**Background**

A regional fire service, buying by public tender, needs to bring a large jet close to fires in tunnels, warehouses and tank yards while its crews stay back. It wants a tracked, radio-controlled robot that carries a water cannon. The robot drags a hose from a pump outside and works in the operator's sight.

**Goals**

- Deliver 20 L/s at 8 bar while standing free, changing by remote control from jet to wide spray.
- Allow a workshop change to 40 L/s, for use only when lashed down. The cannon must bear the resulting 1,600 N recoil.
- Aim at least 40 degrees to each side and up to at least 70 degrees, and as low as the robot can safely hold.
- Keep its aim without power, and let a crew member aim it by hand.
- Drive at 4 km/h or more, with 1,300 W of drive power, for one hour.
- Climb a wet 15 degree paved ramp against a hose drag of 250 N, and cross 150 mm kerbs.
- Stop all powered movement from one control on the robot.

**Constraints**

- At most 1,250 mm long, 850 mm wide and 1,300 mm high, aerials included, with the cannon straight ahead.
- At most 160 kg dry, with at least 100 mm of clearance under the hull.
- 65 mm hose with a GB 12514 claw coupling on a G 2 1/2 thread.
- Charging from the service's 48 V equipment.
- Outdoor use in rain and spray, IP65. The waterway must drain against frost.
- 100 robots a year.
- The maker is a special-vehicle builder with machining, sheet metal, welding, tube bending, painting and electronics assembly. Its suppliers offer forgings, castings, mouldings, extrusions, gears, springs and rubber goods.

---

**1. Start from the recoil**

At 8 bar water leaves at √(2 × 800,000 / 1,000) = 40 m/s. So 20 L/s pushes back with 20 × 40 = 800 N, and 40 L/s with 1,600 N. I plan for 135 kg, or 1,324 N.

A level jet would need a ground friction of 800 / 1,324 = 0.60, more than the 0.5 I allow for wet paving. At 30 degrees part of the recoil presses the robot down, and it needs 693 / (1,324 + 400) = 0.40. The tilt therefore runs from 30 to 80 degrees, with hard stops 2 degrees beyond.

At the lower stop, 28 degrees, the jet tips the robot about its sprockets with 706 × 0.594 − 376 × 0.448 = 251 N m. The weight, estimated to act 0.404 m ahead of them, resists with 535 N m. The 17 kg battery lies low and forward to help.

**2. Send the jet through both aiming axes**

A plain chain of elbows is shorter, but it puts the nozzle beside the pan axis. With 100 mm of offset, 1,600 N at 30 degrees would turn the pan with 1,386 × 0.1 = 139 N m. Instead, one looped pipe on the right brings the water round to a nozzle on the centreline. The jet's line then meets both axes, and the recoil loads neither drive.

The price is a bent pipe. At the loop's top the recoil acts 0.32 m away, which gives about 510 N m. The 78 mm pipe with its 65 mm bore has a section modulus of 24,100 mm³, so the stress is 21 MPa. Pressure adds 0.8 × 32.5 / 6.5 = 4 MPa. If the tight bends double the 21, that makes 46 MPa; sand-cast A356 yields at about 80 even untreated.

**3. One swivel for pan and tilt**

Both axes use the same housing, spindle, gland and worm drive. The spindle runs on two 61815 bearings. A 32 to 48 tooth spur pair drives a single-start worm and a 60-tooth bronze wheel. The worm's lead angle is 4.1 degrees, so it holds its aim without a brake, and a knurled knob with a 10 mm hexagon socket turns it by hand.

- **Tilt:** about 10 kg of nozzle and water, at most 0.2 m from the axis, needs 20 N m plus seal friction. The drive is rated at 60 N m and 10 degrees/s.
- **Pan:** about 22 kg at 0.2 m on a 15 degree slope needs 11 N m plus seal friction. The drive is rated at 40 N m and 24 degrees/s.
- **Stops:** a twin proximity switch ends each travel, and steel bolts meet hardened pins 2 degrees later.

**4. A nozzle that makes jet and spray**

A fixed baffle leaves a 2.4 mm ring gap that throws a 120 degree cone. A sliding front ring gathers the cone into a jet, and when drawn back 20 mm it lets the cone pass. A 400 N actuator moves it. Three 1 mm shims under the baffle's screw can be moved between spider and baffle, which opens the gap to 5 mm for 40 L/s.

**5. Motors in the hull, chains in the rear arms**

The tub is 314 mm wide inside. Two motors, each 190 mm long with reducer and brake, cannot lie end to end across it, so they lie lengthwise on right-angle gearboxes. Each 650 W motor gives 28 N m at 200 rpm at its drive shaft. An 08B chain, 13 to 19 teeth, takes this to the sprocket. The rear arm swings about the drive tube, so the chain's length stays constant as the arm moves.

The sprocket moves nine pitches of 60 mm per turn:

- **Speed:** 137 rpm × 0.54 m = 74 m/min, or 4.4 km/h.
- **Pull available:** 2 × 41 N m / 0.086 m = 953 N, before chain losses.
- **Pull needed on the ramp:** 343 N of slope, 250 N of hose and about 128 N of rolling resistance make 721 N.
- **Grip needed on the ramp:** 593 / 1,279 = 0.46.

**6. Keep the tracks on rough ground**

Rigidly mounted rollers would save many pivots, but a stone under one roller would lift the hull and unload its neighbours. I use four swinging bogies on bell cranks. The cranks stand back to back, so a load squeezes the shock between their horns; crossed arms would stretch it. A sprung rocker carries the front wheels. Its upper axle is 222 mm high, so the track meets a 150 mm kerb on its sloping run.

Links are 6 and 8 mm 6061 plate. Cranks, bogies and rockers turn in plastic bushes on stainless sleeves and posts, the rear arms in bronze bushes. The upper front axle slides in a slot, where a jack screw tensions the track. Each rear axle's two housings are eccentric by 1.5 mm and turn hole by hole to take up chain wear.

**7. A sealed hull and a separate cannon box**

The hull is one weldment, mostly of 5052, with 8 mm tub sides, a 4 mm floor and 3 mm upper walls. A cast lid on a rubber gasket carries the cannon, with cross-members under its four M10 screws. Screws that enter the hull have bonded seals or sealing thread lock.

For 40 L/s each tub side has an ear at front and rear, with an 18 mm eye for a strap's shackle. Unlashed, the robot would slide: at the lower stop the recoil pushes back with 1,413 N, and wet paving holds 0.5 × (1,324 + 751) = 1,038 N. One front strap may have to take it all, at 45 degrees to the ground and 20 degrees inward. That needs 1,413 / (0.707 × 0.940) = 2,127 N, and 1,000 N of tension makes it 3,127 N. The sideways share of 756 N acts 27 mm from the ear's root and bends it with 20 N m, or 38 MPa. With the direct pull this comes to about 50 MPa, and 5052 softened by welding yields at 65 MPa. The straps must keep within these angles and this tension. Aimed aside, the cannon loads the ears more sideways; that sum must be done before release.

The 48 V, 40 Ah pack holds 1,920 Wh. At the full 33 A it lasts 1,920 / 1,584 = 1.2 h. Main leads are 10 mm². Three flexible cables run from the cannon's control box to pan, tilt and nozzle. The stop button has two contacts, one for the contactor's coil and one for the cannon's supply.

**Making 100 a year**

- **Hull and links:** laser-cut plate, bent or milled where needed. Bearing seats and pivot holes are finished afterwards.
- **Waterway and lid:** sand castings, because cores form the bends and patterns suit this volume. Heavy places need risers or chills, and flanges need machined faces.
- **Shafts, wheels, nozzle and spindles:** turned. Wet aluminium running parts need hard anodising; the front ring is still bare in the model.
- **Spur gears:** hobbed, hardened and ground in the bore.
- **Bought:** tracks, chains, motors, worm wheels, dampers, bearings, seals, battery, converters and radios.

**Assembly and service**

1. Weld, leak-test and coat the hull.
2. Fit pivot shafts, rear shocks, motors and drive tubes.
3. Stack each running gear from the hull outward. Lay the track over the inner wheels, then fit the outer ones and tension it.
4. Fit battery, electronics tray and wiring, then the lid. Aerial and feed leads have slack so that the lid can lift before they are unplugged.
5. Fit the cannon's base, pan swivel and head, then the control box.

Chain adjustment needs the chain cover off and the screws of both axle housings out.

**Check against the brief**

| Target | Verdict |
|---|---|
| 20 L/s at 8 bar, standing free | Not shown with the hose: at the lower stop wet paving holds 850 N against 706 N of recoil. If the hose adds the ramp's 250 N, the stop must rise to 36 degrees; flow, grip and hose pull to be tested |
| 40 L/s, lashed down | Cannon and lashing eyes sized for 1,600 N, the eyes only for straight ahead; to be tested. The second hose's nipple and coupling aren't in the model yet |
| Jet to spray | To be tested |
| Aim 40 degrees aside, 70 up, and as low as is safe | Met: 45 and 80; the lower limit of 30 rests on the grip and the hose's pull, to be tested |
| Aim without power | Hand drive drawn: the tilt's knob needs 20 / (60 × 0.4) = 0.8 N m, plus the drag of seals and geared motor, to be measured; self-locking under vibration to be tested |
| 4 km/h; 1,300 W | Met: 4.4 km/h; 2 × 650 W |
| One hour | 1.2 h by calculation with a new battery; to be tested with an aged one |
| Wet ramp with hose | Pull met by calculation; grip to be tested, as it needs 0.46 of the 0.5 allowed |
| 150 mm kerb | To be tested |
| One stop control | Met: cuts all five drives |
| Size | Met: about 1,100 × 758 × 1,150 mm |
| 160 kg | 135 kg estimated; to be weighed |
| 100 mm under the hull | 115 mm before the suspension settles; to be measured under load |
| Hose and charging | Hose met: KY65 on G 2 1/2. Charging open: the 48 V socket has a 15 A fuse, and the buyer must name its equipment's plug, voltage and current |
| IP65 | To be tested |
| Draining | To be tested: the head empties itself, fully only with the nozzle lowered, so the radio control needs a parking command that lowers it, not in the model yet; the inlet's screw plug sits at the lowest point, 57 mm below the inlet's axis, as where the branches meet its hole would start at 52 mm and leave a puddle 5 mm deep; a test must show that the little water then left cannot crack the castings when it freezes |

**Weak spots: one, the missing relief valve, could hurt people and must be cured before release, the rest stay open too**

- A low fire close by cannot be hit directly. The buyer must be asked whether that will do.
- There is no relief valve. On wet paving the robot slides at about 10 bar at the lower stop, and hose forces are not in that figure. A relief valve must be fitted at the inlet, at some cost in weight, and leave both branches free, as 40 L/s needs two hoses; its size must be worked out from the pump's surplus flow; its opening pressure must be set from a pull test with the charged hose, and anew when the shims are moved, as 40 L/s loses more pressure on its way to the nozzle.
- A low jet closes the rear shocks onto their stops. Stops and pins must be worked out for that load, or the springs stiffened.
- The rear shocks' lower pins hang 85 mm above the ground, beside the tracks. A stone that clears the hull can strike them, so they need a skid or a higher mounting.
- There is no heat shield, so the safe distance from a fire must be found by test. If it is too great for the jet's reach, a shield must be added.

design.py (build123d, millimetres) builds the pieces and their assembly, and ends with product, the parts list, where each made piece names the folder of its shop programs. Its other words: bodies: what moves as one, the first standing still; joins: how the copies of a body hold; joints: a tree, each at 0 in the pose drawn; stops: copies that meet at the end of a range; loops: pins that close a linkage; couples: gears, screws, belts and cables; springs: their two ends; order: each copy with the way it comes from, and how far; show: about six seconds of the product at work; yearly: how many are made in a year; spec: the ratings, loads, sizes and flows of such a product; drives: what moves each axis; tools: tool points with their payload; harnesses: wires and cables with their ends, holds and runs, cut to length. Part 1 of 5:

FILE: design.py
"""Tracked firefighting robot with an electric water monitor. X forward from the rear of the track, Y to the left, Z up."""
import functools
import math
from collections import defaultdict, namedtuple
from contextlib import contextmanager

from build123d import *


# ---------------------------------------------------------------- sizes
# fits
RUN, SLIP, TIGHT = 0.06, 0.04, 0.01  # off a shaft that runs, off one that is located, onto a bearing seat (k6)
PITCH = {3: 0.5, 4: 0.7, 5: 0.8, 6: 1, 8: 1.25, 10: 1.5, 12: 1.75, 14: 1.5, 16: 1.5, 20: 1.5}
CLINCH = {4: (5.4, 7.9), 5: (6.4, 8.7)}  # self-clinching nuts: shank, body
CLEAR = {3: 3.4, 4: 4.5, 5: 5.5, 6: 6.6, 8: 9, 10: 11}
DRAFT = 1.5
BREAK, FINE_BREAK = 0.4, 0.25  # chamfers on cut edges that a hand meets
JOINT_SHEET, JOINT_T, GASKET_SHEET, GASKET_T = 1.5, 1.2, 3, 2.4  # rubber as cut, and squeezed by a fifth
SEAL_WASHER_T, BIG_SEAL_T = 1, 1.5  # bonded seals to M8, and from M12

# track and wheel centres, as (x, z)
TRACK_Y, TRACK_W, TRACK_T, TRACK_PITCHES = 290, 150, 12, 38
CLEAT_H, CLEAT_FOOT, CLEAT_TOP, CLEAT_STEP, CLEAT_MID = 7, 18, 11, 7, 25
LUG_H, LUG_FOOT, LUG_TOP, LUG_IN, LUG_OUT = 17, 36, 18, 18, 42
DRIVE, CRANK, ROCKER = (268, 192), (489, 163), (711, 167)
LOWER, UPPER, RETURN = (848, 96), (933, 222), (450, 309)  # the lower wheels stand 11 high; under the full weight the rocker settles by about 5 degrees and they bear
SPROCKET_R, ROLLER_R, LOWER_R, UPPER_R, RETURN_R = 80, 38, 66, 71, 31  # nine pitches of 60 go round the sprocket at the cord, amid the track's thickness
SPROCKET_TEETH, SPROCKET_HALF, SPROCKET_WEB, SPROCKET_DISH, LUG_PLAY = 9, 30, 14, (52, 110), 2
TRACK_BOWS = (240, 3000, 2000)  # radii of the front, top and rear runs: the track is set 7 slack, and is just taut when the rear arm is fully up

# layers of the running gear: inner faces, from the middle of the track
LINK_T, BEAM_T, BUSH_FLANGE = 6, 8, 1.5
BOGIE_U, NARROW_U, WIDE_U, BEAM_U, ARM_U, WHEEL_U = 16.5, 24, 32, 40, 50, 52
WHEEL_W, HUB_W, HUB_R, WHEEL_RIM, WHEEL_DISH = 20, 22, 25, 6, 5
CRANK_FOOT, CRANK_KNEE, CRANK_HORN = (-118, -85), (-64, 44), (-73, 82)
BOGIE_SPAN, BOGIE_DROP, BOGIE_TIE, BOGIE_SWING = 103, 21, 20, 12
POST_SPIGOT, SUPPORT_RING = (9, 5.5), (9, 15, 1.2)  # crank posts and roller axles stand in reamed holes; DIN 988 rings widen the axles' shoulders
BEAM_HORN, ROCKER_HORN, BEAM_POSTS = (663, 239), (807, 234), [(370, 200), (597, 208)]
BEAM_STUDS, BEAM_STRAP = [(437, 189), (437, 157)], (14, 2)
JACK_ANGLE, JACK_BACK, JACK_SLOT, JACK_SCREW = 5, 55, (-32, 10), 70  # track tensioner: 50 more of slack to fit the track, 17 to take up
PIVOT_D, SLEEVE_D, BUSH_D = 16, 20, 23
CAP_D, BIG_CAP_D, CAP_T = 35, 41, 9

# chain drive in the rear arm: ISO 606 08B-1
CHAIN_P, CHAIN_ROLLER, CHAIN_LINKS, CHAIN_Y = 12.7, 8.51, 46, 358
AXLE_TEETH, SHAFT_TEETH, ARM_L = 19, 13, 190.1
ECCENTRIC, INDEX_HOLES, WHEEL_BORE = 1.5, 12, 22  # both axle housings are turned on, hole by hole, to take up 1 % of the chain's length
ARM_LOW_R, ARM_TOP_R, COVER_H, COVER_WALL = 50, 54, 28, 3
COVER_POSTS, GUIDE_SCREWS, ARM_POSTS = [(73, 0), (141, 0)], [(117, 18), (117, -18)], [(96, 14), (96, -14)]
COVER_SLOT, COVER_LAND = ((54, 42), (136, 44), 3), (42, 146, 3)
TUBE_D, TUBE_FLANGE, TUBE_FLATS, TUBE_SPIGOT, TUBE_BOLT_R = 65, 102, 84, 64, 42  # the flats clear the weld under the ledge
SEAL_LEAD, SEAL_LEAD_ANGLE, SEAL_LEAD_R = 2, 20, 2  # ISO 3601-2 lead-in for the tube's O-ring
MOTOR_PILOT, SCREW_SEAL = (52, 3.5), (13, 1.1)  # the gearbox is centred in the drive tube; an O-ring lies recessed round each screw
INNER_BOLT_R, OUTER_BOLT_R, INNER_SPIGOT, OUTER_SPIGOT, OUTER_FLANGE_R = 30, 48, 50, 55, 54
INNER_BOLT_ANGLES, OUTER_BOLT_ANGLES = (90, 150, 270, 330), (-30, 0, 30)  # all heads face away from the sprocket: beside the shock, and between the chain's strands

# coil shocks
LINK_SHOCK, ARM_SHOCK = (122, 150), (128, 138)  # eye to eye, closed and open; the sprocket has 11 of bump and 6 of droop
EYE_W, EYE_BORE, SEAT_AT, SEAT_D, SPRING_FITTED = 14, 12, 18, 38, 92
# wire, outside, active coils and free length: fitted, they push with 335, 245 and 550 N; the rear one floats under the standing load, and closes at 770 N, at about 3 g
REAR_SPRING, MIDDLE_SPRING, FRONT_SPRING = (6, 38, 6, 97), (5, 36, 7, 100), (5, 36, 7, 110)
REAR_EYE, REAR_SHOCK_Y, BRACKET_SCREWS = (170, 215), 191, [(206, 222), (206, 180)]

# hull; its plates share the product's datum
HULL_X0, HULL_X1, HULL_Y, HULL_R, HULL_T, HULL_TOP = 180, 890, 192, 27, 3, 364
STEP_X, STEP_HIGH, STEP_LOW, LEDGE_T, LEDGE_R = 378, 250, 208, 6, 9
TUB_X0, TUB_KNEE, TUB_RAKE, TUB_Y, TUB_Z, TUB_T, FLOOR_T = 188, 820, 55, 165, 115, 8, 4
LASHINGS, LASH_W, LASH_D = [((210, 143), (170, 143)), ((831, 169), (864, 146))], 50, 18  # ears of the tub sides, from root to eye, as (x, z)
CHEVRON_Y, CHEVRON_W, CHEVRON_H, CHEVRON_DEEP = (68, 120), 24, 40, 0.6  # relief in the rear wall, about the power button
FLUTES, FLUTE_PITCH, FLUTE_W, FLUTE_Z, FLUTE_DEEP = 11, 27, 16, (140, 216), 2
REAR_SCREW_Y, REAR_SCREW_Z = (-138, -58, 58, 138), 234
CHARGE_AT, BUTTON_AT, BREATHER_AT, FITTING_EARS = (144, 308), (0, 308), (0, 274), (32, 0)  # rear wall, (y, z)
ISOLATOR_AT, ISOLATOR_D = (110, 280), 40  # front wall
RIM_T, RIM_W, RIM_GUSSET, PAD_T = 8, 27, 50, 8
LID_EAVE, LID_TOP, LID_BEVEL, LID_T = 391, 425, 37, 6
LID_SCREW_PITCH, LID_SCREW_IN, LID_SCREW_Z, LID_END_SCREWS = 80, 12, 386, (-111, -37, 37, 111)
STUD_IN, STUD_Z = (38, 35), 411
POCKET_X, POCKET_L, POCKET_Y, POCKET_Z = (286, 438, 600, 778), 94, 157, 406
DECK_X0, DECK_X1, DECK_Y, DECK_T = 465, 830, 150, 4
TREAD_X, TREAD_SWING, TREAD_STEP, TREAD_W, TREAD_DEEP = range(545, 800, 50), 16, 42, 6, 1.5
MAST_AT, MAST_D, MAST_TOP_D, MAST_JOINT, MAST_TOP, WHIP_TOP = (273, 150), 26, 22, 812, 925, 1150
ROD_AT = (229, -112)
FEED_AT = (236, 84)  # gland of the monitor's feed

# inside the hull
BATTERY_X, BATTERY_SIZE, MAT_T, RAIL, STRAP_Y, STRAP_W, STRAP_T = 672, (240, 280, 185), 3, 20, 75, 30, 2
TRAY_X1, TRAY_Y, TRAY_Z, TRAY_T, TRAY_POSTS = 490, 150, 253, 4, [(474, 42), (474, -42)]
DRIVER_AT, CONTACTOR_AT, FUSE_AT, BLOCK_AT, CONVERTER_AT, RECEIVER_AT, BOARD_AT = (400, 100), (375, 0), (450, 0), (313, 96), (250, -112), (250, 105), (275, 0)
MAT_SHEET = 4  # the straps press the battery into it
TIE_X, TIE_Z = (600, 740), 325
BOARD_SIZE, BOARD_HOLES, BOARD_T, STANDOFF_H = (100, 80), (90, 70), 1.6, 10

# monitor
PAN_X, INLET_Z, PAN_Z = 397, 488, 605
TILT_X, TILT_Z, ELEVATION = 550, 594, 30
PAN_RANGE, TILT_RANGE, SLEEVE_STROKE = 45, (30, 80), 20  # between the limit switches; a much lower jet would push the robot back on wet ground
OVERRUN, LIMIT_LEAD, STOP_R, STOP_PIN = 2, 16, 62, (6, 24)  # degrees from switch to hard stop, and from the switch's middle to a bolt that trips it
WATER_R, THROAT_R, ELBOW_R, LOOP_R = 32.5, 31, 41, 39  # the turned pieces of the waterway are narrower, to leave a wall under their lock seats
PORT_D, PORT_P, NECK_D, NECK_P = 74, 1.5, 100, 2  # threads of the waterway
NOSE_D, NOSE_L, NOSE_SEAL, NOSE_GROOVE = 71, 7, 3.5, (68, 2.7)
HOSE_D, HOSE_P = 75.184, 2.309  # ISO 228 G 2 1/2, the thread of the GB 12514 coupling
INLET_MOUTH, INLET_FORK, INLET_R, BRANCH_R, BRANCH_L, BRANCH_ANGLE, BRANCH_BLEND = 185, 106, 64, 45, 110, 38, 12
FOOT_T, TOE_H, FOOT_H = 11, 36, 55
TOE_SCREWS, FOOT_SCREWS, SADDLE_SCREWS = [(-95, 120), (-95, -120)], [(80, 24), (80, -24)], [(x, y) for x in (-80, 15) for y in (-31, 31)]
LOOP_TOP, LOOP_Y, LOOP_BENDS, LOOP_FLANGE_T, LOOP_BLEND = 763, -224, (70, 65, 40), 11, 4
EAR_Y, EAR_Z, GAUGE_AT, GAUGE_LEAN, GAUGE_RING_T = (-40, -177), 843, (-40, -92, 127), 22, 1.5
PORT_SPOT, DRAIN_AT = (22, 2), (43, -31, -12)  # spot face of gauge and drain port; the drain lies at the head's lowest point
RING_R, RING_T, RING_H, RING_BOLT_R, RING_GRIP, ELBOW_FLANGE_T = 58, 14, 22, 50, 5.5, 11
HOUSING_H, HOUSING_TOP, HOUSING_R, HOUSING_FLANGE_R, HOUSING_FOOT_R, HOUSING_BOLT_R, SEAL_RING_T = 49, 44, 59, 66, 68, 56, 14
NIPPLE_SEAT, VENT_ANGLE, VENT_Z = 61, 300, -8  # grease goes in opposite the worm, and old grease out by a screwed vent
WORM_M, WORM_D, WORM_L, WHEEL_TEETH, WHEEL_FACE, WHEEL_D = 1.5, 21, 30, 60, 16, 94
WORM_HALF, WORM_BOSS_R, WORM_EAR, WORM_TAIL = 68, 23, 25.5, 90
RETAINER_T, KNOB_D, KNOB_STEM, KNOB_L, KNOB_SEAT, KNOB_SOCKET = 4, 40, 32, 29, 15, 10
WORM_PILOT, WORM_FLOAT, FELT_T = 2, 0.2, 2  # one bearing stands proud and centres the gear case
SPUR_M, PINION_TEETH, GEAR_TEETH, SPUR_FACE, SPUR_L, SPUR_Z = 1.5, 32, 48, 10, 19, 8.5
WORM_BACKLASH, SPUR_BACKLASH = 0.2, 0.12
CASE_X, CASE_Y, CASE_H, CASE_FLOOR, CASE_LID_T, CASE_R = (-43, 93), 43, 29, 5, 3, 8
CASE_SCREWS, MOTOR_BOLT_R = [(x, y) for x in (-35, 85) for y in (-35, 35)], 23.5
OUTLET_IN, OUTLET_OUT = 58, 75
BARREL_D, SLEEVE_R, SLEEVE_S, FRONT_R, NOZZLE_TIP, ACTUATOR_X = 90, 87, (145, 165, 245), 93, 345, 70
BOX_AT, BOX_L, BOX_W, BOX_H, BOX_SLOPE, BOX_T = (100, 18, 564), 150, 180, 112, 6, 2
BOX_FEET = [(x, y - BOX_AT[1]) for x in (38, 62) for y in (-22, 22)]
CABLE_D, BOOT_L, BOX_GLANDS = 6.5, 22, [(-70, 56), (-70, 29), (68, 22)]  # front wall, (y, z)
BOX_SWITCH, BOX_AERIAL, BOX_METER = (32, 79), (42, -64), (0, 0)
BOX_BOARD, BOX_SUPPLY, SUPPLY_SIZE, SUPPLY_FEET, BOX_FEED = (-16, -36), (-25, 46), (74, 60, 32), (50, 0), (44, 50)  # on the floor
BOX_STOP, FOAM_W, FOAM_SHEET, FOAM_T = (0, 72), 20, 3, 2  # stop button in the left wall; seal as sold and squeezed

# ---------------------------------------------------------------- sizes that follow
UP, DOWN, AHEAD, ASTERN, LEFT, RIGHT = (0, 0, 1), (0, 0, -1), (1, 0, 0), (-1, 0, 0), (0, 1, 0), (0, -1, 0)
FOOTED, HUNG = (Align.CENTER, Align.CENTER, Align.MIN), (Align.CENTER, Align.CENTER, Align.MAX)


def polar(r, angle, at=(0, 0)):
    return at[0] + r * math.cos(math.radians(angle)), at[1] + r * math.sin(math.radians(angle))


def ring_of(r, count, start=0, at=(0, 0)):
    return [polar(r, start + 360 * k / count, at) for k in range(count)]


def less(a, b):
    return a[0] - b[0], a[1] - b[1]


def bearing_to(a, b):
    return math.degrees(math.atan2(b[1] - a[1], b[0] - a[0]))


def tan(angle):
    return math.tan(math.radians(angle))


TRACK_IN = CLEAT_H + TRACK_T
ARM_ANGLE = math.degrees(math.asin((DRIVE[1] - TRACK_IN - SPROCKET_R) / ARM_L))
AXLE = polar(-ARM_L, ARM_ANGLE, DRIVE)
HULL_X, HULL_L, TUB_IN, LID_Z = (HULL_X0 + HULL_X1) / 2, HULL_X1 - HULL_X0, TUB_Y - TUB_T, HULL_TOP + GASKET_T
FLOOR_Z = TUB_Z + FLOOR_T
BATTERY_TOP = FLOOR_Z + MAT_T + BATTERY_SIZE[2]
RAIL_X = BATTERY_SIZE[0] / 2 + 0.5 + RAIL / 2
WORM_C, SPUR_C = (WORM_M * WHEEL_TEETH + WORM_D) / 2, SPUR_M * (PINION_TEETH + GEAR_TEETH) / 2
WORM_LEAD, LEAD_ANGLE = math.pi * WORM_M, math.degrees(math.atan(WORM_M / WORM_D))
RING_AT, LOOP_AT = -(HOUSING_H + 2 + RING_T), HOUSING_TOP + SEAL_RING_T  # along a swivel, from its worm
ELBOW_TOP, SADDLE_Z = PAN_Z + RING_AT - INLET_Z, LID_TOP + FOOT_T - INLET_Z
LOOP_Z, TILT_Y = PAN_Z + LOOP_AT, RING_AT - OUTLET_IN  # the jet's line meets both axes, so the recoil loads neither drive
LOOP_SLOPE = -bearing_to((PAN_X, LOOP_TOP), (TILT_X, TILT_Z))
TILT_LEAN = LOOP_SLOPE - 30
TRAVEL = {"pan": (-PAN_RANGE, PAN_RANGE), "tilt": tuple(end - ELEVATION for end in TILT_RANGE)}
NOZZLE_SEAT = OUTLET_OUT + RING_H
JACK_AT = polar(-JACK_BACK, JACK_ANGLE, less(UPPER, ROCKER))

# ---------------------------------------------------------------- features
Bore = namedtuple("Bore", "at along d depth kind")  # kind: clear, ream, tap (through), blind (tapped), dowel (blind, reamed), spot (flat seat), sink (countersunk)


def bores(points, level, along, d, depth, kind="clear"):
    """Holes that enter the plane at this level, square to it."""
    axis = [abs(v) for v in along].index(1)
    return [Bore((*p[:axis], level, *p[axis:]), along, d, depth, kind) for p in points]


def radial_bores(angles, r, z, d, depth, kind):
    """Holes that enter a cylinder about z, toward its axis."""
    return [Bore((*polar(r, a), z), (*polar(-1, a), 0), d, depth, kind) for a in angles]


def bores_on(place, holes):
    return [h._replace(at=spot(place, h.at), along=way(place, h.along)) for h in holes]


def frame(at, z, x=None):
    return Location(Plane(origin=at, x_dir=x, z_dir=z))


def spot(place, point=(0, 0, 0)):
    return tuple(round(v, 4) for v in (place * Pos(*point)).position)


def way(place, direction=UP):
    return tuple(round(v, 6) for v in (place * Pos(*direction)).position - place.position)


def outline(points, plane=Plane.XY):
    """A closed face through (x, y) corners; a third number rounds the corner, or chamfers it if negative."""
    edges, ends = [], []
    for before, here, after in zip(points[-1:] + points[:-1], points, points[1:] + points[:1]):
        p, size = Vector(*here[:2]), here[2] if len(here) > 2 else 0
        a, b = (Vector(*before[:2]) - p).normalized(), (Vector(*after[:2]) - p).normalized()
        angle = math.radians(a.get_angle(b)) / 2
        back = size / math.tan(angle) if size > 0 else -size
        ends.append((p + a * back, p + b * back))
        if size > 0:
            edges.append(Edge.make_three_point_arc(p + a * back, p + (a + b).normalized() * (size / math.sin(angle) - size), p + b * back))
        elif size < 0:
            edges.append(Edge.make_line(*ends[-1]))
    edges += [Edge.make_line(a[1], b[0]) for a, b in zip(ends, ends[1:] + ends[:1]) if (a[1] - b[0]).length > 1e-6]
    face = Face(Wire.combine(edges, tol=1e-5)[0])
    return plane * (face if face.normal_at().Z > 0 else -face)


def half(profile):
    """Half the section of a round piece, as (radius, z)."""
    return outline(profile, Plane.XZ)


def bar(a, b, width, mode=Mode.ADD):
    """A round-ended bar or slot from a to b in the open sketch."""
    with Locations(((a[0] + b[0]) / 2, (a[1] + b[1]) / 2)):
        SlotCenterToCenter(math.dist(a, b), width, rotation=bearing_to(a, b), mode=mode)


def discs(points, d, mode=Mode.SUBTRACT):
    with Locations(*points):
        Circle(d / 2, mode=mode)


def block(x, y, z, mode=Mode.ADD):
    with Locations((sum(x) / 2, sum(y) / 2, sum(z) / 2)):
        Box(abs(x[1] - x[0]), abs(y[1] - y[0]), abs(z[1] - z[0]), mode=mode)


def rod(at, along, d, length, mode=Mode.ADD):
    with Locations(frame(at, along)):
        Cylinder(d / 2, length, align=FOOTED, mode=mode)


def boss(at, along, d, length, draft=2):
    """A cast boss, d across at its free end."""
    with Locations(frame(at, along)):
        Cone(d / 2 + length * tan(draft), d / 2, length, align=FOOTED)


def oblong(x, y, corner=0):
    return [(x[0], y[0], corner), (x[1], y[0], corner), (x[1], y[1], corner), (x[0], y[1], corner)]


def grid(at, size):
    return [(at[0] + i * size[0] / 2, at[1] + j * size[1] / 2) for i in (-1, 1)[:1 + bool(size[0])] for j in (-1, 1)[:1 + bool(size[1])]]


def mirrored(side):
    """A profile that is the same on both sides of z = 0."""
    return side + [(p[0], -p[1], *p[2:]) for p in side[::-1]]


def level(points, z):
    return outline(points, Plane.XY.offset(z))


def core_depth(hole):
    return hole.depth + 2 * PITCH[hole.d]


def drill(holes):
    tools = []
    for h in holes:
        r = h.d / 2
        wall = [(r, 0), (r, h.depth), (0, h.depth)]
        if h.kind == "blind":
            core = r - PITCH[h.d] / 2
            wall[2:] = [(core, h.depth), (core, core_depth(h)), (0, core_depth(h) + core * tan(31))]
        if h.kind == "dowel":
            wall[2:] = [(r - 0.15, h.depth), (r - 0.15, h.depth + 0.5), (0, h.depth + 0.5 + (r - 0.15) * tan(31))]
        if h.kind == "sink":
            wall[:1] = [(2.1 * r, 0), (r, 1.1 * r)]
        tools.append(frame(h.at, h.along) * Solid.revolve(half([(0, 0), *wall]), 360, Axis.Z))
    if tools:
        add(tools, mode=Mode.SUBTRACT)


def keyseat(d, width, z0, z1, side=1):
    """DIN 6885 seat on the +x (1) or the -x (-1) side of a shaft."""
    with BuildSketch(Plane.YZ.offset(side * (d / 2 - KEY_SINK[width]))) as seat:
        bar((0, z0 + width / 2), (0, z1 - width / 2), width)
    extrude(seat.sketch, amount=side * width, mode=Mode.SUBTRACT)


KEY_SINK, KEY_H, KEY_RISE = {4: 2.5, 6: 3.5, 8: 4}, {4: 4, 6: 6, 8: 7}, {4: 1.8, 6: 2.8, 8: 3.3}  # DIN 6885


def turned(profile, holes=()):
    with BuildPart() as piece:
        revolve(half(profile), Axis.Z)
        drill(holes)
    return piece.part


def tube(inner, outer, z0, z1, edge=0.4):
    return oblong((inner / 2, outer / 2), (z0, z1), -edge)


def shaft(z, *steps, edge=0.6):
    """A stepped shaft from z on, each step (diameter, z at its end), with a lead-in on every shoulder."""
    points = [(0, z)]
    for k, (d, end) in enumerate(steps):
        before, after = steps[k - 1][0] if k else 0, steps[k + 1][0] if k + 1 < len(steps) else 0
        points += [(d / 2, z, -edge if d - before > 3 * edge else 0), (d / 2, end, -edge if d - after > 3 * edge else 0)]
        z = end
    return points + [(0, z)]


def end_taps(z0, z1, d=8, depth=15):
    return [*(bores([(0, 0)], z0, UP, d, depth, "blind") if z0 is not None else []), *(bores([(0, 0)], z1, DOWN, d, depth, "blind") if z1 is not None else [])]


def thread(male, d, pitch, z0, z1, place=Location()):
    return {"male": male, "d": d, "pitch": pitch, "from": spot(place, (0, 0, z0)), "to": spot(place, (0, 0, z1))}


def pipe(points, bends, r):
    """A round body of radius r along straight runs that are joined by bends."""
    points, edges, last = [Vector(p) for p in points], [], Vector(points[0])
    for before, p, after, bend in zip(points, points[1:], points[2:], bends):
        a, b = (before - p).normalized(), (after - p).normalized()
        edges += [Edge.make_line(last, p + a * bend)] if (last - p - a * bend).length > 1e-6 else []
        edges.append(Edge.make_tangent_arc(p + a * bend, -a, last := p + b * bend))
    path = Wire([*edges, Edge.make_line(last, points[-1])])
    return Solid.sweep(Face(Wire.make_circle(r, Plane(points[0], z_dir=points[1] - points[0]))), path)


def gear_face(module, teeth, backlash):
    """Involute teeth of 20 degrees, one of them on +x."""
    pitch_r = module * teeth / 2
    base, tip, root = pitch_r * math.cos(math.radians(20)), pitch_r + module, pitch_r - 1.25 * module
    involute = lambda r: math.degrees(math.sqrt((r / base) ** 2 - 1) - math.acos(base / r))
    start = max(base, root)
    flank = [(r, math.degrees((math.pi * module / 2 - backlash) / 2 / pitch_r) + involute(pitch_r) - involute(r)) for r in (start + (tip - start) * k / 4 for k in range(5))]
    edges, foot, land = [], flank[0][1], flank[-1][1]
    for at in (360 * k / teeth for k in range(teeth)):
        for s in (-1, 1):
            edges.append(Edge.make_spline([Vector(*polar(r, at + s * a)) for r, a in flank]))
            edges += [Edge.make_line(polar(root, at + s * foot), polar(start, at + s * foot))] if start > root else []
        edges.append(Edge.make_three_point_arc(polar(tip, at - land), polar(tip, at), polar(tip, at + land)))
        edges.append(Edge.make_three_point_arc(polar(root, at + foot), polar(root, at + 180 / teeth), polar(root, at + 360 / teeth - foot)))
    face = Face(Wire.combine(edges, tol=1e-5)[0])
    return face if face.normal_at().Z > 0 else -face


# ---------------------------------------------------------------- hull
def hull_plan(inset=0, corner=None):
    return oblong((HULL_X0 + inset, HULL_X1 - inset), (inset - HULL_Y, HULL_Y - inset), HULL_R - inset if corner is None else corner)


def step_line(x0, x1, lift):
    """The joggle under the upper hull, lifted square to itself."""
    shift, radii = lift * tan(22.5), (LEDGE_R + LEDGE_T + lift, LEDGE_R - lift)
    return [(x0, STEP_HIGH + lift), (STEP_X + shift, STEP_HIGH + lift, radii[0]), (STEP_X + STEP_HIGH - STEP_LOW + shift, STEP_LOW + lift, radii[1]), (x1, STEP_LOW + lift)]


TUB_X1 = TUB_KNEE + (STEP_LOW - LEDGE_T - TUB_Z) / tan(TUB_RAKE)
TUBE_SCREWS = ring_of(TUBE_BOLT_R, 4, 45, DRIVE)
TUBE_SEAT = bores([DRIVE], TUB_T / 2, DOWN, TUBE_SPIGOT + 0.2, TUB_T, "ream")
# The seat has its lead-in on both faces, as one plate serves left and right; the mouth is wider than the free O-ring.
TUBE_LEAD = [(TUBE_SEAT[0].d / 2 + SEAL_LEAD * tan(SEAL_LEAD_ANGLE), TUB_T / 2), (TUBE_SEAT[0].d / 2, TUB_T / 2 - SEAL_LEAD, SEAL_LEAD_R)]
TUBE_BORE = mirrored([*TUBE_LEAD[::-1], (0, TUB_T / 2)])
TUB_SIDE_HOLES = bores([CRANK, ROCKER], TUB_T / 2, DOWN, SLEEVE_D, TUB_T, "ream") + bores(BRACKET_SCREWS, TUB_T / 2, DOWN, 8, TUB_T, "tap")


def tub_side_blank():
    with BuildPart() as blank:
        with BuildSketch():
            add(outline([*step_line(TUB_X0, TUB_X1, -LEDGE_T), (TUB_KNEE, TUB_Z, 10), (TUB_X0, TUB_Z)]))
            for root, eye in LASHINGS:
                bar(root, eye, LASH_W)
            discs(TUBE_SCREWS, CLEAR[8])
            discs([eye for root, eye in LASHINGS], LASH_D)
        extrude(amount=TUB_T / 2, both=True)
        drill(TUBE_SEAT + TUB_SIDE_HOLES)
    return blank.part


def make_tub_side():
    with BuildPart() as side:
        add(tub_side_blank())
        revolve(Pos(*DRIVE) * half(TUBE_BORE), Axis((*DRIVE, 0), UP), mode=Mode.SUBTRACT)
    return side.part


def make_tub_floor():
    top = (TUB_X1, STEP_LOW - LEDGE_T)
    end = polar(-FLOOR_T / tan(TUB_RAKE), TUB_RAKE, top)
    with BuildPart() as floor:
        section = [(TUB_X0 + TUB_T, TUB_Z), (TUB_KNEE, TUB_Z, 6 + FLOOR_T), end, polar(FLOOR_T, TUB_RAKE + 90, end), (TUB_KNEE - FLOOR_T * tan(TUB_RAKE / 2), FLOOR_Z, 6), (TUB_X0 + TUB_T, FLOOR_Z)]
        extrude(outline(section, Plane.XZ), amount=TUB_IN, both=True)
    return floor.part


FLUTE_Y = [(k - FLUTES // 2) * FLUTE_PITCH for k in range(FLUTES)]
TUB_REAR_HOLES = bores([(y, REAR_SCREW_Z) for y in REAR_SCREW_Y], 0, DOWN, CLEAR[5], TUB_T)


def make_tub_rear():
    with BuildPart() as plate:
        block((-TUB_IN, TUB_IN), (TUB_Z, STEP_HIGH - LEDGE_T), (-TUB_T, 0))
        with BuildSketch():
            for y in FLUTE_Y:
                bar((y, FLUTE_Z[0]), (y, FLUTE_Z[1]), FLUTE_W)
        extrude(amount=-FLUTE_DEEP, mode=Mode.SUBTRACT)
        chamfer(plate.edges().group_by(Axis.Z)[-1], BREAK)
        drill(TUB_REAR_HOLES)
    return plate.part


def make_tub_ledge():
    with BuildPart() as ledge:
        section = step_line(HULL_X0, HULL_X1, 0) + step_line(HULL_X0, HULL_X1, -LEDGE_T)[::-1]
        extrude(outline(section, Plane.XZ), amount=HULL_Y, both=True)
        extrude(outline(hull_plan()), amount=HULL_TOP, mode=Mode.INTERSECT)
        extrude(outline(oblong((0, HULL_X1 - 24), (-TUB_IN, TUB_IN), 4)), amount=HULL_TOP, mode=Mode.SUBTRACT)
    return ledge.part


def make_ledge_bar():
    with BuildPart() as strip:
        block((HULL_X0, TUB_X0 + TUB_T), (-TUB_IN, TUB_IN), (0, LEDGE_T))
    return strip.part


def chevron(tip, side):
    corners = [(0, 0), (CHEVRON_H, CHEVRON_H), (CHEVRON_H + CHEVRON_W, CHEVRON_H), (CHEVRON_W, 0), (CHEVRON_H + CHEVRON_W, -CHEVRON_H), (CHEVRON_H, -CHEVRON_H)]
    return [(side * (tip - back), BUTTON_AT[1] + z, 3.5) for back, z in corners]


CHEVRONS = [chevron(tip, side) for tip in CHEVRON_Y for side in (-1, 1)]
FITTING_SCREWS = grid(CHARGE_AT, FITTING_EARS) + grid(BUTTON_AT, FITTING_EARS)
HULL_REAR_HOLES, REAR_SEAM = bores(FITTING_SCREWS, HULL_X0, AHEAD, 3, HULL_T, "tap"), HULL_Y - HULL_R
HULL_REAR_PORTS = bores([CHARGE_AT, BUTTON_AT], HULL_X0, AHEAD, 22.3, HULL_T) + bores([BREATHER_AT], HULL_X0, AHEAD, 12, HULL_T)  # 22.3: IEC 60947-5-1 panel hole


def make_hull_wall():
    """Front, sides and all four corners; the rear panel closes it."""
    with BuildPart() as wall:
        extrude(outline(hull_plan()), amount=HULL_TOP)
        extrude(outline(hull_plan(HULL_T)), amount=HULL_TOP, mode=Mode.SUBTRACT)
        extrude(outline([*step_line(0, 1000, 0), (1000, -1), (0, -1)], Plane.XZ), amount=2 * HULL_Y, both=True, mode=Mode.SUBTRACT)
        block((0, HULL_X), (-REAR_SEAM, REAR_SEAM), (0, HULL_TOP), Mode.SUBTRACT)
        drill(bores([ISOLATOR_AT], HULL_X1, ASTERN, ISOLATOR_D + 0.3, HULL_T))
        drill(bores([RETURN], -HULL_Y, LEFT, SLEEVE_D + 1, 2 * HULL_Y))
    return wall.part


def hull_rear_blank():
    with BuildPart() as blank:
        block((HULL_X0, HULL_X0 + HULL_T), (-REAR_SEAM, REAR_SEAM), (STEP_HIGH, HULL_TOP))
        drill(HULL_REAR_PORTS)
    return blank.part


def make_hull_rear():  # a panel of its own, routed flat; its two seams are ground flush
    with BuildPart() as panel:
        add(hull_rear_blank())
        extrude([outline(band, Plane.YZ.offset(HULL_X0)) for band in CHEVRONS], amount=CHEVRON_DEEP, dir=AHEAD, mode=Mode.SUBTRACT)
        chamfer(panel.edges().group_by(Axis.X)[0], FINE_BREAK)
        drill(HULL_REAR_HOLES)
    return panel.part


ROLLER_PAD_HOLES = bores([(0, 0)], PAD_T / 2, DOWN, SLEEVE_D, PAD_T, "ream")


def make_roller_pad():
    with BuildPart() as pad:
        block((-20, 30), (STEP_LOW - RETURN[1], HULL_TOP - RIM_T - RETURN[1]), (-PAD_T / 2, PAD_T / 2))
        drill(ROLLER_PAD_HOLES)
    return pad.part


LID_SCREWS = [(HULL_X + (k - 3.5) * LID_SCREW_PITCH, s * (HULL_Y - LID_SCREW_IN)) for k in range(8) for s in (-1, 1)] + [(x, y) for x in (HULL_X0 + LID_SCREW_IN, HULL_X1 - LID_SCREW_IN) for y in LID_END_SCREWS]
LID_STUDS = [(x, s * (HULL_Y - STUD_IN[1])) for x in (HULL_X0 + STUD_IN[0], HULL_X1 - STUD_IN[0]) for s in (-1, 1)]
RIM_HOLES = bores(LID_SCREWS, RIM_T, DOWN, 5, RIM_T, "tap") + bores(LID_STUDS, RIM_T, DOWN, 8, RIM_T, "tap")


def make_hull_rim():
    with BuildPart() as rim:
        extrude(outline(hull_plan(HULL_T + 0.1)), amount=RIM_T)
        extrude(outline(hull_plan(RIM_W, -RIM_GUSSET)), amount=RIM_T, mode=Mode.SUBTRACT)
        drill(RIM_HOLES)
    return rim.part


def make_lid_gasket():
    with BuildPart() as gasket:
        with BuildSketch(Plane.XY.offset(GASKET_T / 2)):
            add(outline(hull_plan()))
            add(outline(hull_plan(RIM_W, -RIM_GUSSET)), mode=Mode.SUBTRACT)
            discs(LID_SCREWS, 6)
            discs(LID_STUDS, CLEAR[8])
        extrude(amount=GASKET_SHEET / 2, both=True)
    return gasket.part


DECK_SCREWS = [(x, s * (DECK_Y - 12)) for x in (DECK_X0 + 45, (DECK_X0 + DECK_X1) / 2 + 10, DECK_X1 - 25) for s in (-1, 1)]
FOOT_TAPS = [(PAN_X + x, y) for x, y in TOE_SCREWS + FOOT_SCREWS]
LID_SEATS = bores(LID_SCREWS, LID_TOP, DOWN, 10, LID_TOP - LID_SCREW_Z, "spot") + bores(LID_STUDS, LID_TOP, DOWN, 22, LID_TOP - STUD_Z, "spot")
LID_HOLES = (bores(LID_SCREWS, LID_SCREW_Z, DOWN, 6, LID_SCREW_Z - LID_Z) + bores(LID_STUDS, STUD_Z, DOWN, CLEAR[8], STUD_Z - LID_Z) + bores(FOOT_TAPS, LID_TOP, DOWN, 10, 17, "blind")
             + bores(DECK_SCREWS, LID_TOP, DOWN, 5, 10, "blind") + bores([ROD_AT], LID_TOP, DOWN, 12, 26, "tap") + bores([MAST_AT], LID_TOP, DOWN, 20, 30, "tap") + bores([FEED_AT], LID_TOP, DOWN, 16, 20, "tap"))


def lid_hollow():
    with BuildPart() as room:
        loft([level(hull_plan(RIM_W - 3, -38), LID_Z), level(hull_plan(RIM_W - 1, -36), LID_EAVE - 6), level(hull_plan(LID_BEVEL + 15, -10), LID_TOP - LID_T)], ruled=True)
        for x in sorted({x for x, y in FOOT_TAPS}):  # cross-members under the monitor
            extrude(outline([(x - 15, LID_TOP), (x - 11, LID_TOP - 28, 4), (x + 11, LID_TOP - 28, 4), (x + 15, LID_TOP)], Plane.XZ), amount=HULL_Y, both=True, mode=Mode.SUBTRACT)
        for at, d, depth in ((MAST_AT, 34, 30), (ROD_AT, 24, 26), (FEED_AT, 26, 20), *((at, 11, 17) for at in DECK_SCREWS)):
            with Locations((*at, LID_TOP)):
                Cone(d / 2, d / 2 + 2, depth, align=HUNG, mode=Mode.SUBTRACT)
    return room.part


@functools.cache
def lid_outside():
    with BuildPart() as lid:
        loft([level(hull_plan(), LID_Z), level(hull_plan(0.7), LID_EAVE), level(hull_plan(LID_BEVEL, 8), LID_TOP)], ruled=True)
        for x in POCKET_X:
            for s in (-1, 1):
                loft([level(oblong((x - POCKET_L / 2 - more, x + POCKET_L / 2 + more), (s * (POCKET_Y + 3 - more), s * (HULL_Y + 20)), 10), z) for z, more in ((POCKET_Z, 0), (LID_TOP + 1, 1))], ruled=True, mode=Mode.SUBTRACT)
        boss((*MAST_AT, LID_EAVE), UP, 36, LID_TOP - LID_EAVE)
    return lid.part


def make_lid():
    with BuildPart() as lid:
        add(lid_outside())
        chamfer(lid.edges().group_by(Axis.Z)[0], BREAK)
        add(lid_hollow(), mode=Mode.SUBTRACT)
        drill(LID_SEATS)
        drill(LID_HOLES)
    return lid.part


TREAD_LINES = [[(x + TREAD_SWING * (-1) ** k, k * TREAD_STEP) for k in range(-3, 4)] for x in TREAD_X]
DECK_HOLES = bores(DECK_SCREWS, DECK_T, DOWN, CLEAR[5], DECK_T)
DECK_PLAN = [(DECK_X0, -DECK_Y, 4), (DECK_X1, -DECK_Y, 4), (DECK_X1, DECK_Y, 4), (DECK_X0, DECK_Y, 4), (DECK_X0, 58, 3), (PAN_X + 106, 58, 6), (PAN_X + 106, -58, 6), (DECK_X0, -58, 3)]


def make_deck_plate():
    with BuildPart() as deck:
        extrude(outline(DECK_PLAN), amount=DECK_T)
        with BuildSketch(Plane.XY.offset(DECK_T)):
            for line in TREAD_LINES:
                for a, b in zip(line, line[1:]):
                    bar(a, b, TREAD_W)
        extrude(amount=-TREAD_DEEP, mode=Mode.SUBTRACT)
        chamfer(deck.edges().group_by(Axis.Z)[-1], BREAK)
        drill(DECK_HOLES)
    return deck.part


RAIL_L, STRAP_SCREW_X = 2 * TUB_IN - 60, RAIL_X + 4
RAIL_HOLES = bores([(STRAP_SCREW_X - RAIL_X, s * STRAP_Y) for s in (-1, 1)], RAIL, DOWN, 5, 12, "blind")


def make_battery_rail():
    with BuildPart() as rail:
        Box(RAIL, RAIL_L, RAIL, align=FOOTED)
        drill(RAIL_HOLES)
    return rail.part


def make_battery_strap():
    t, x, top, end = STRAP_T, BATTERY_SIZE[0] / 2 + 0.5, BATTERY_TOP - FLOOR_Z - RAIL, STRAP_SCREW_X + 9
    side = [(x, top, t), (x, 0, 2 * t), (end, 0, 0), (end, t, 0), (x + t, t, t), (x + t, top + t, 2 * t)]
    with BuildPart() as strap:
        extrude(outline(side + [(-x, z, r) for x, z, r in side[::-1]], Plane.XZ), amount=STRAP_W / 2, both=True)
        drill(bores([(-STRAP_SCREW_X, 0), (STRAP_SCREW_X, 0)], t, DOWN, 6, t))
    return strap.part


DRIVER_FEET, CONTACTOR_FEET, FUSE_FEET, BLOCK_FEET, MODULE_FEET = (110, 86), (0, 58), (0, 32), (0, 96), (72, 0)
TRAY_SCREWS = [*grid(DRIVER_AT, DRIVER_FEET), *grid((DRIVER_AT[0], -DRIVER_AT[1]), DRIVER_FEET), *grid(CONTACTOR_AT, CONTACTOR_FEET), *grid(FUSE_AT, FUSE_FEET),
               *grid(BLOCK_AT, BLOCK_FEET), *grid(CONVERTER_AT, MODULE_FEET), *grid(RECEIVER_AT, MODULE_FEET)]
TRAY_HOLES = bores(TRAY_SCREWS, TRAY_Z, DOWN, 4, TRAY_T, "tap") + bores([(y, REAR_SCREW_Z) for y in REAR_SCREW_Y], TUB_X0 + TUB_T, AHEAD, CLINCH[5][0], TRAY_T)


def make_electronics_tray():
    x, t = TUB_X0 + TUB_T, TRAY_T
    with BuildPart() as tray:
        section = [(x, REAR_SCREW_Z - 14), (x, TRAY_Z, 4 + t), (TRAY_X1, TRAY_Z), (TRAY_X1, TRAY_Z - t), (x + t, TRAY_Z - t, 4), (x + t, REAR_SCREW_Z - 14)]
        extrude(outline(section, Plane.XZ), amount=TRAY_Y, both=True)
        drill(TRAY_HOLES + bores(TRAY_POSTS, TRAY_Z, DOWN, CLEAR[8], t) + bores(grid(BOARD_AT, BOARD_HOLES), TRAY_Z, DOWN, 4.2, t))
    return tray.part


TRAY_POST_D, TRAY_POST_L = 16, TRAY_Z - TRAY_T - FLOOR_Z
TRAY_POST_HOLES = end_taps(None, TRAY_POST_L)


def make_tray_post():
    return turned(shaft(0, (TRAY_POST_D, TRAY_POST_L), edge=0), TRAY_POST_HOLES)


def circuit_board():
    with BuildPart() as board:
        with BuildSketch():
            Rectangle(*BOARD_SIZE)
            discs(grid((0, 0), BOARD_HOLES), 3.2)
        extrude(amount=BOARD_T)
    return board.part


def make_chassis_board():
    return circuit_board()


def make_monitor_board():
    return circuit_board()


# mast: two tubes bonded into turned fittings
BOND = 0.1
MAST_FOOT = [(6, -16), (10, -16, -1), (10, -3.5), (8.8, -3.5), (8.8, 0), (17, 0, -0.5), (17, 36, -2), (MAST_D / 2 + BOND / 2, 36, -0.5), (MAST_D / 2 + BOND / 2, 8), (6, 8)]
MAST_CLAMP = [(MAST_D / 2 + BOND / 2, -8, -0.5), (17, -8, -2), (17, 30, -3), (MAST_TOP_D / 2 + BOND / 2, 30, -0.5), (MAST_TOP_D / 2 + BOND / 2, 12), (MAST_D / 2 + BOND / 2, 12)]
MAST_HEAD = [(MAST_TOP_D / 2 + BOND / 2, -54, -0.5), (12.5, -54), (15.5, -46), (15.5, -28), (11, -20), (11, 0, -0.5), (0, 0), (0, -30), (MAST_TOP_D / 2 + BOND / 2, -30)]
MAST_HEAD_HOLES = bores([(0, 0)], 0, DOWN, 12, 30, "tap")
MAST_WALL, MAST_L, MAST_TOP_L = 3, MAST_JOINT + 12 - LID_TOP - BIG_SEAL_T - 8, MAST_TOP - 30 - MAST_JOINT - 12


def make_mast_foot():
    return turned(MAST_FOOT)


def make_mast_tube():
    return turned(tube(MAST_D - 2 * MAST_WALL, MAST_D, 0, MAST_L, 0))


def make_mast_collar():
    return turned(MAST_CLAMP)


def make_upper_mast_tube():
    return turned(tube(MAST_TOP_D - 2 * MAST_WALL, MAST_TOP_D, 0, MAST_TOP_L, 0))


def make_mast_head():
    return turned(MAST_HEAD, MAST_HEAD_HOLES)


# ---------------------------------------------------------------- track
def bow(wheel, onward, r):
    """A free run from one wheel to the next, as the circle that holds both."""
    (a, ra), (b, rb) = wheel, onward
    lean = math.acos(((r - ra) ** 2 + math.dist(a, b) ** 2 - (r - rb) ** 2) / (2 * (r - ra) * math.dist(a, b)))
    return polar(r - ra, bearing_to(a, b) + math.degrees(lean), a), r


RAISED_WHEELS = [(LOWER, LOWER_R), (UPPER, UPPER_R), (RETURN, RETURN_R), (AXLE, SPROCKET_R)]
TRACK_ARCS = [(AXLE, SPROCKET_R), ((CRANK[0] - CRANK_FOOT[0] + BOGIE_SPAN / 2, TRACK_IN + ROLLER_R), ROLLER_R),
              *(arc for wheel, onward, r in zip(RAISED_WHEELS, RAISED_WHEELS[1:], TRACK_BOWS) for arc in (wheel, bow(wheel, onward, r)))]


def track_wraps():
    """For each arc in turn: centre, radius, and the angles at which the track runs on and off."""
    offs = [bearing_to(a, b) - math.degrees(math.acos(round((ra - rb) / math.dist(a, b), 9))) for (a, ra), (b, rb) in zip(TRACK_ARCS, TRACK_ARCS[1:] + TRACK_ARCS[:1])]
    return [(at, r, on, on + (off - on) % 360) for (at, r), on, off in zip(TRACK_ARCS, offs[-1:] + offs[:-1], offs)]


def track_face(out):
    """All that lies within the track's running face, grown by out."""
    arcs = [[polar(r + out, a, at) for a in (on, (on + off) / 2, off)] for at, r, on, off in track_wraps()]
    runs = [Edge.make_line(a[2], b[0]) for a, b in zip(arcs[:2], arcs[1:])]
    face = Face(Wire.combine([*(Edge.make_three_point_arc(*a) for a in arcs), *runs], tol=1e-5)[0])
    return face if face.normal_at().Z > 0 else -face


def track_stations():
    """One place a pitch, measured along the cord; on the running face, with x outward."""
    wraps, spans = track_wraps(), []
    for (at, r, on, off), (to, r2, _, _) in zip(wraps, wraps[1:] + wraps[:1]):
        spans += [(math.radians(off - on) * (r + TRACK_T / 2), at, r, on, off - on), (math.dist(polar(r, off, at), polar(r2, off, to)), at, r, off, 0)]
    places = []
    for k in range(TRACK_PITCHES):
        s = k * sum(span[0] for span in spans) / TRACK_PITCHES
        for length, at, r, angle, turn in spans:
            if s <= length:
                angle += turn * s / length
                places.append(Location(polar(0 if turn else s, angle + 90, polar(r, angle, at)), angle))
                break
            s -= length
    return places


LUG = [(1, -LUG_FOOT / 2), (1, LUG_FOOT / 2), (-LUG_H, LUG_TOP / 2), (-LUG_H, -LUG_TOP / 2)]
CLEAT = [(TRACK_T - 4, -CLEAT_FOOT / 2), (TRACK_IN, -CLEAT_TOP / 2), (TRACK_IN, CLEAT_TOP / 2), (TRACK_T - 4, CLEAT_FOOT / 2)]


@functools.cache
def make_track():
    with BuildPart() as track:
        extrude(track_face(TRACK_T) - track_face(0), amount=TRACK_W / 2, both=True)
        stepped = [(x, y + CLEAT_STEP) for x, y in CLEAT]
        for section, z0, z1 in ((LUG, LUG_IN, LUG_OUT), (LUG, -LUG_OUT, -LUG_IN), (CLEAT, CLEAT_MID - 6, TRACK_W / 2), (CLEAT, -TRACK_W / 2, 6 - CLEAT_MID), (stepped, -CLEAT_MID, CLEAT_MID)):
            extrude([place * level(section, z0) for place in track_stations()], amount=z1 - z0, dir=UP)
    return track.part


# ---------------------------------------------------------------- suspension links
BEAM_PLAN = [(290, 226), (388, 210, 60), (485, 186, 40), (596, 226, 14), (637, 220, 6), (655, 246), (674, 239), (670, 204, 6), (711, 201), (704, 134), (597, 162, 30), (492, 140, 40), (290, 157)]
BEAM_WINDOWS = [((335, 183), (392, 178), 18), ((418, 174), (450, 171), 12), ((524, 175), (580, 190), 15), ((618, 189), (662, 179), 19)]
BEAM_HOLES = bores([less(p, CRANK) for p in (CRANK, ROCKER)], BEAM_T / 2, DOWN, PIVOT_D, BEAM_T, "ream") + bores([less(p, CRANK) for p in BEAM_STUDS], BEAM_T / 2, DOWN, 5, BEAM_T, "tap")


def make_beam():
    with BuildPart() as beam:
        with BuildSketch(Pos(-CRANK[0], -CRANK[1])):
            add(outline(BEAM_PLAN))
            for at, d in ((DRIVE, 88), (ROCKER, 70), (BEAM_HORN, 23)):
                discs([at], d, Mode.ADD)
            for a, b, width in BEAM_WINDOWS:
                bar(a, b, width, Mode.SUBTRACT)
            add(outline([(642, 210, 2), (663, 206, 2), (660, 230, 2)]), mode=Mode.SUBTRACT)
            discs([DRIVE], TUBE_D + 0.4)
            discs([BEAM_HORN, *BEAM_POSTS], 8.5)
        extrude(amount=BEAM_T / 2, both=True)
        drill(BEAM_HOLES)
    return beam.part


def make_beam_strap():
    with BuildPart() as strap:
        with BuildSketch(Pos(-CRANK[0], -CRANK[1])):
            bar(*BEAM_STUDS, BEAM_STRAP[0])
            discs(BEAM_STUDS, CLEAR[5])
        extrude(amount=BEAM_STRAP[1] / 2, both=True)
    return strap.part


CRANK_TIE = (CRANK_FOOT[0], CRANK_FOOT[1] + BOGIE_TIE)
LINK_HOLES = bores([(0, 0)], LINK_T / 2, DOWN, BUSH_D, LINK_T, "ream")
CRANK_HOLES = LINK_HOLES + bores([CRANK_FOOT, CRANK_TIE], LINK_T / 2, DOWN, POST_SPIGOT[0], LINK_T, "ream")


def make_crank_plate():
    leg, knee = bearing_to((0, 0), (-112, -74)), bearing_to((0, 0), CRANK_KNEE)
    with BuildPart() as crank:
        with BuildSketch():
            Circle(22)
            bar((0, 0), polar(130, leg), 33)
            bar(CRANK_FOOT, CRANK_TIE, 24)
            bar((0, 0), CRANK_KNEE, 28)
            bar(CRANK_KNEE, CRANK_HORN, 27)
            bar(polar(46, leg), polar(112, leg), 13, Mode.SUBTRACT)
            bar(polar(40, knee), polar(70, knee), 10, Mode.SUBTRACT)
            discs([CRANK_HORN], 8.5)
        extrude(amount=LINK_T / 2, both=True)
        drill(CRANK_HOLES)
    return crank.part


POST_D, BOGIE_BUSH_D, BOGIE_EAR = 14, 16, 9
BOGIE_AXLES = [(s * BOGIE_SPAN / 2, -BOGIE_DROP) for s in (-1, 1)]

BOGIE_HOLES = bores([(0, 0)], LINK_T / 2, DOWN, BOGIE_BUSH_D, LINK_T, "ream") + bores(BOGIE_AXLES, LINK_T / 2, DOWN, POST_SPIGOT[0], LINK_T, "ream")


def make_bogie_plate():
    ear = BOGIE_SWING + math.degrees(math.asin((POST_D + BOGIE_EAR) / 2 / BOGIE_TIE))  # the ears meet the crank's tie post
    with BuildPart() as bogie:
        with BuildSketch():
            add(outline([(-56, -10), (0, 11), (56, -10), (50, -33), (0, -25, 120), (-50, -33)]))
            discs(BOGIE_AXLES, 25, Mode.ADD)
            Circle(12)
            for s in (-1, 1):
                bar((0, 0), polar(BOGIE_TIE, 90 + s * ear), BOGIE_EAR)
                bar((s * 20, -13), (s * 34, -17), 8, Mode.SUBTRACT)
        extrude(amount=LINK_T / 2, both=True)
        drill(BOGIE_HOLES)
    return bogie.part


ROCKER_PLAN = [(0, 32), (88, 34, 5), (85, 67), (105, 73), (136, 30, 8), (156, 30, 8), (168, 58, 8), (214, 73), (240, 42), (206, 10, 20), (212, -36, 20), (152, -87), (117, -80), (108, -33, 12), (0, -32)]


def make_rocker_plate():
    lower, upper, horn = (less(p, ROCKER) for p in (LOWER, UPPER, ROCKER_HORN))
    slot = [polar(end, JACK_ANGLE, upper) for end in JACK_SLOT]
    with BuildPart() as rocker:
        with BuildSketch():
            add(outline(ROCKER_PLAN))
            for at, d in (((0, 0), 65), (lower, 45), (horn, 23), (JACK_AT, 24)):
                discs([at], d, Mode.ADD)
            bar(*slot, 44)
            bar(*slot, SLEEVE_D + 0.3, Mode.SUBTRACT)
            bar((58, 0), (118, 0), 17, Mode.SUBTRACT)
            add(outline([(95, 34, 2), (120, 34, 2), (98, 57, 2)]), mode=Mode.SUBTRACT)
            discs([lower], SLEEVE_D + 0.3)
            discs([horn, JACK_AT], 8.5)
        extrude(amount=LINK_T / 2, both=True)
        drill(LINK_HOLES)
    return rocker.part


AXLE_SEAT = (-ECCENTRIC, 0)
ARM_TAPER = math.degrees(math.asin((ARM_TOP_R - ARM_LOW_R) / (ARM_L + ECCENTRIC)))


def arm_face(inset=0):
    """The rear arm's outline: the axle at the origin, the drive shaft on +x."""
    a = 90 + ARM_TAPER
    low, top = [polar(ARM_LOW_R - inset, b, AXLE_SEAT) for b in (a, 180, -a)], [polar(ARM_TOP_R - inset, b, (ARM_L, 0)) for b in (-a, 0, a)]
    return Face(Wire([Edge.make_three_point_arc(*low), Edge.make_line(low[2], top[0]), Edge.make_three_point_arc(*top), Edge.make_line(top[2], low[0])]))


ARM_BUSH_D = TUBE_D + 5
INNER_BOLTS, OUTER_BOLTS = ([polar(r, a, AXLE_SEAT) for a in angles] for r, angles in ((INNER_BOLT_R, INNER_BOLT_ANGLES), (OUTER_BOLT_R, OUTER_BOLT_ANGLES)))
INNER_ARM_SEATS = bores([AXLE_SEAT], BEAM_T / 2, DOWN, INNER_SPIGOT, BEAM_T, "ream") + bores([(ARM_L, 0)], BEAM_T / 2, DOWN, ARM_BUSH_D, BEAM_T, "ream")
INNER_ARM_HOLES = INNER_ARM_SEATS + bores(INNER_BOLTS, BEAM_T / 2, DOWN, 5, BEAM_T, "tap")
OUTER_ARM_HOLES = [INNER_ARM_SEATS[0]._replace(d=OUTER_SPIGOT), INNER_ARM_SEATS[1]] + bores(OUTER_BOLTS, BEAM_T / 2, DOWN, CLEAR[5], BEAM_T) + bores(COVER_POSTS + GUIDE_SCREWS, BEAM_T / 2, DOWN, 5, BEAM_T, "tap")


ARM_BUSH = [(TUBE_D / 2, -BEAM_T, -0.4), (ARM_BUSH_D / 2 + 0.04, -BEAM_T, -0.5), (ARM_BUSH_D / 2 + 0.04, 0), (40, 0), (40, BUSH_FLANGE), (TUBE_D / 2, BUSH_FLANGE, -0.4)]


def make_arm_bush():
    return turned(ARM_BUSH)


def arm_plate(holes):
    with BuildPart() as plate:
        with BuildSketch():
            add(arm_face())
            discs(ARM_POSTS, 8.5)
        extrude(amount=BEAM_T / 2, both=True)
        drill(holes)
    return plate.part


def make_inner_arm_plate():
    return arm_plate(INNER_ARM_HOLES)


def make_outer_arm_plate():
    return arm_plate(OUTER_ARM_HOLES)


COVER_POST_D, COVER_EYES = 10, [(AXLE_SEAT, CAP_D + 2 + 2 * ECCENTRIC), ((ARM_L, 0), CAP_D + 2)]
COVER_HOLES = bores(COVER_POSTS, 0, UP, CLEAR[5], COVER_H) + bores(GUIDE_SCREWS, COVER_H - COVER_WALL, UP, CLEAR[5], COVER_WALL)


def cover_face(hand):
    """The arm's outline, with a raised land along its upper edge."""
    x0, x1, high = COVER_LAND
    edge = Location(polar(ARM_LOW_R, hand * (90 + ARM_TAPER), AXLE_SEAT), hand * ARM_TAPER)
    land = [(x0 - 12, -high, 0), (x0 - 12, 0, 0), (x0 - 2 * high, 0, 9), (x0, high, 4), (x1, high, 4), (x1 + 2 * high, 0, 9), (x1 + 12, 0, 0), (x1 + 12, -high, 0)]
    return (arm_face() + edge * outline([(x, hand * y, r) for x, y, r in land])).face()


def chain_cover(hand):
    with BuildPart() as cover:
        extrude(cover_face(hand), amount=COVER_H, dir=UP)
        chamfer(cover.edges().group_by(Axis.Z)[-1], 1)
        with BuildSketch():
            add(arm_face(COVER_WALL))
            discs(COVER_POSTS, COVER_POST_D)
        extrude(amount=COVER_H - COVER_WALL, mode=Mode.SUBTRACT)
        with BuildSketch(Plane.XY.offset(COVER_H)):
            bar(*[(x, hand * y) for x, y in COVER_SLOT[:2]], COVER_SLOT[2], Mode.ADD)  # oiling slot
            for at, d in COVER_EYES:
                discs([at], d, Mode.ADD)
        extrude(amount=-COVER_WALL, mode=Mode.SUBTRACT)
        rim, *_, roof = cover.faces().sort_by(Axis.Z)
        chamfer([*rim.outer_wire().edges(), *roof.inner_wires().edges()], BREAK)
        drill(COVER_HOLES)
    return cover.part


def make_right_chain_cover():
    return chain_cover(1)


def make_left_chain_cover():
    return chain_cover(-1)


GUIDE_PLAN, GUIDE_H = mirrored([(105, 25.5, 7), (129, 24, 7)]), COVER_H - COVER_WALL
GUIDE_HOLES = bores(GUIDE_SCREWS, GUIDE_H, DOWN, CLEAR[5], GUIDE_H)


def make_chain_guide():  # the slack strand slides on it
    with BuildPart() as guide:
        extrude(outline(GUIDE_PLAN), amount=GUIDE_H)
        drill(GUIDE_HOLES)
    return guide.part


SHOCK_BRACKET_HOLES = bores([(0, 0)], BEAM_T / 2, DOWN, 12.2, BEAM_T)


def make_shock_bracket():
    feet = [less(p, REAR_EYE) for p in BRACKET_SCREWS]
    with BuildPart() as bracket:
        with BuildSketch():
            add(outline([(0, 0), *feet]))
            for a, b in (((0, 0), feet[0]), ((0, 0), feet[1]), feet):
                bar(a, b, 22)
            discs(feet, CLEAR[8])
        extrude(amount=BEAM_T / 2, both=True)
        drill(SHOCK_BRACKET_HOLES)
    return bracket.part


# ---------------------------------------------------------------- track drive; z is the distance from the robot's middle
ARM_IN, ARM_OUT = TRACK_Y - ARM_U - BEAM_T, TRACK_Y + ARM_U + BEAM_T
WHEEL_SEAT, SHAFT_END = CHAIN_Y - 9, CHAIN_Y + 8.5
TUBE_START, MOTOR_BEARING, TUBE_BEARING = TUB_IN + 1, TUB_IN + MOTOR_PILOT[1] + 0.5, ARM_OUT - 27
DRIVE_TUBE = [(26 - TIGHT, TUBE_START, -0.5), (TUBE_SPIGOT / 2, TUBE_START, -0.6), (TUBE_SPIGOT / 2, TUBE_START + 2), (30.5, TUBE_START + 2), (30.5, TUBE_START + 4.7), (TUBE_SPIGOT / 2, TUBE_START + 4.7), (TUBE_SPIGOT / 2, TUB_Y),
              (TUBE_FLANGE / 2, TUB_Y, -0.5), (TUBE_FLANGE / 2, TUB_Y + 10, -0.5), ((TUBE_D - 3 * RUN) / 2, TUB_Y + 10, 2), ((TUBE_D - 3 * RUN) / 2, ARM_OUT, -1),
              (26 - TIGHT, ARM_OUT, -0.8), (26 - TIGHT, TUBE_BEARING), (22.5, TUBE_BEARING), (22.5, MOTOR_BEARING + 15), (26 - TIGHT, MOTOR_BEARING + 15)]  # seats for 6205
DRIVE_TUBE_HOLES = bores(ring_of(TUBE_BOLT_R, 4, 45), TUB_Y, UP, CLEAR[8], 10)
SCREW_SEAL_SEATS = bores(ring_of(TUBE_BOLT_R, 4, 45), TUB_Y, UP, *SCREW_SEAL, "spot")
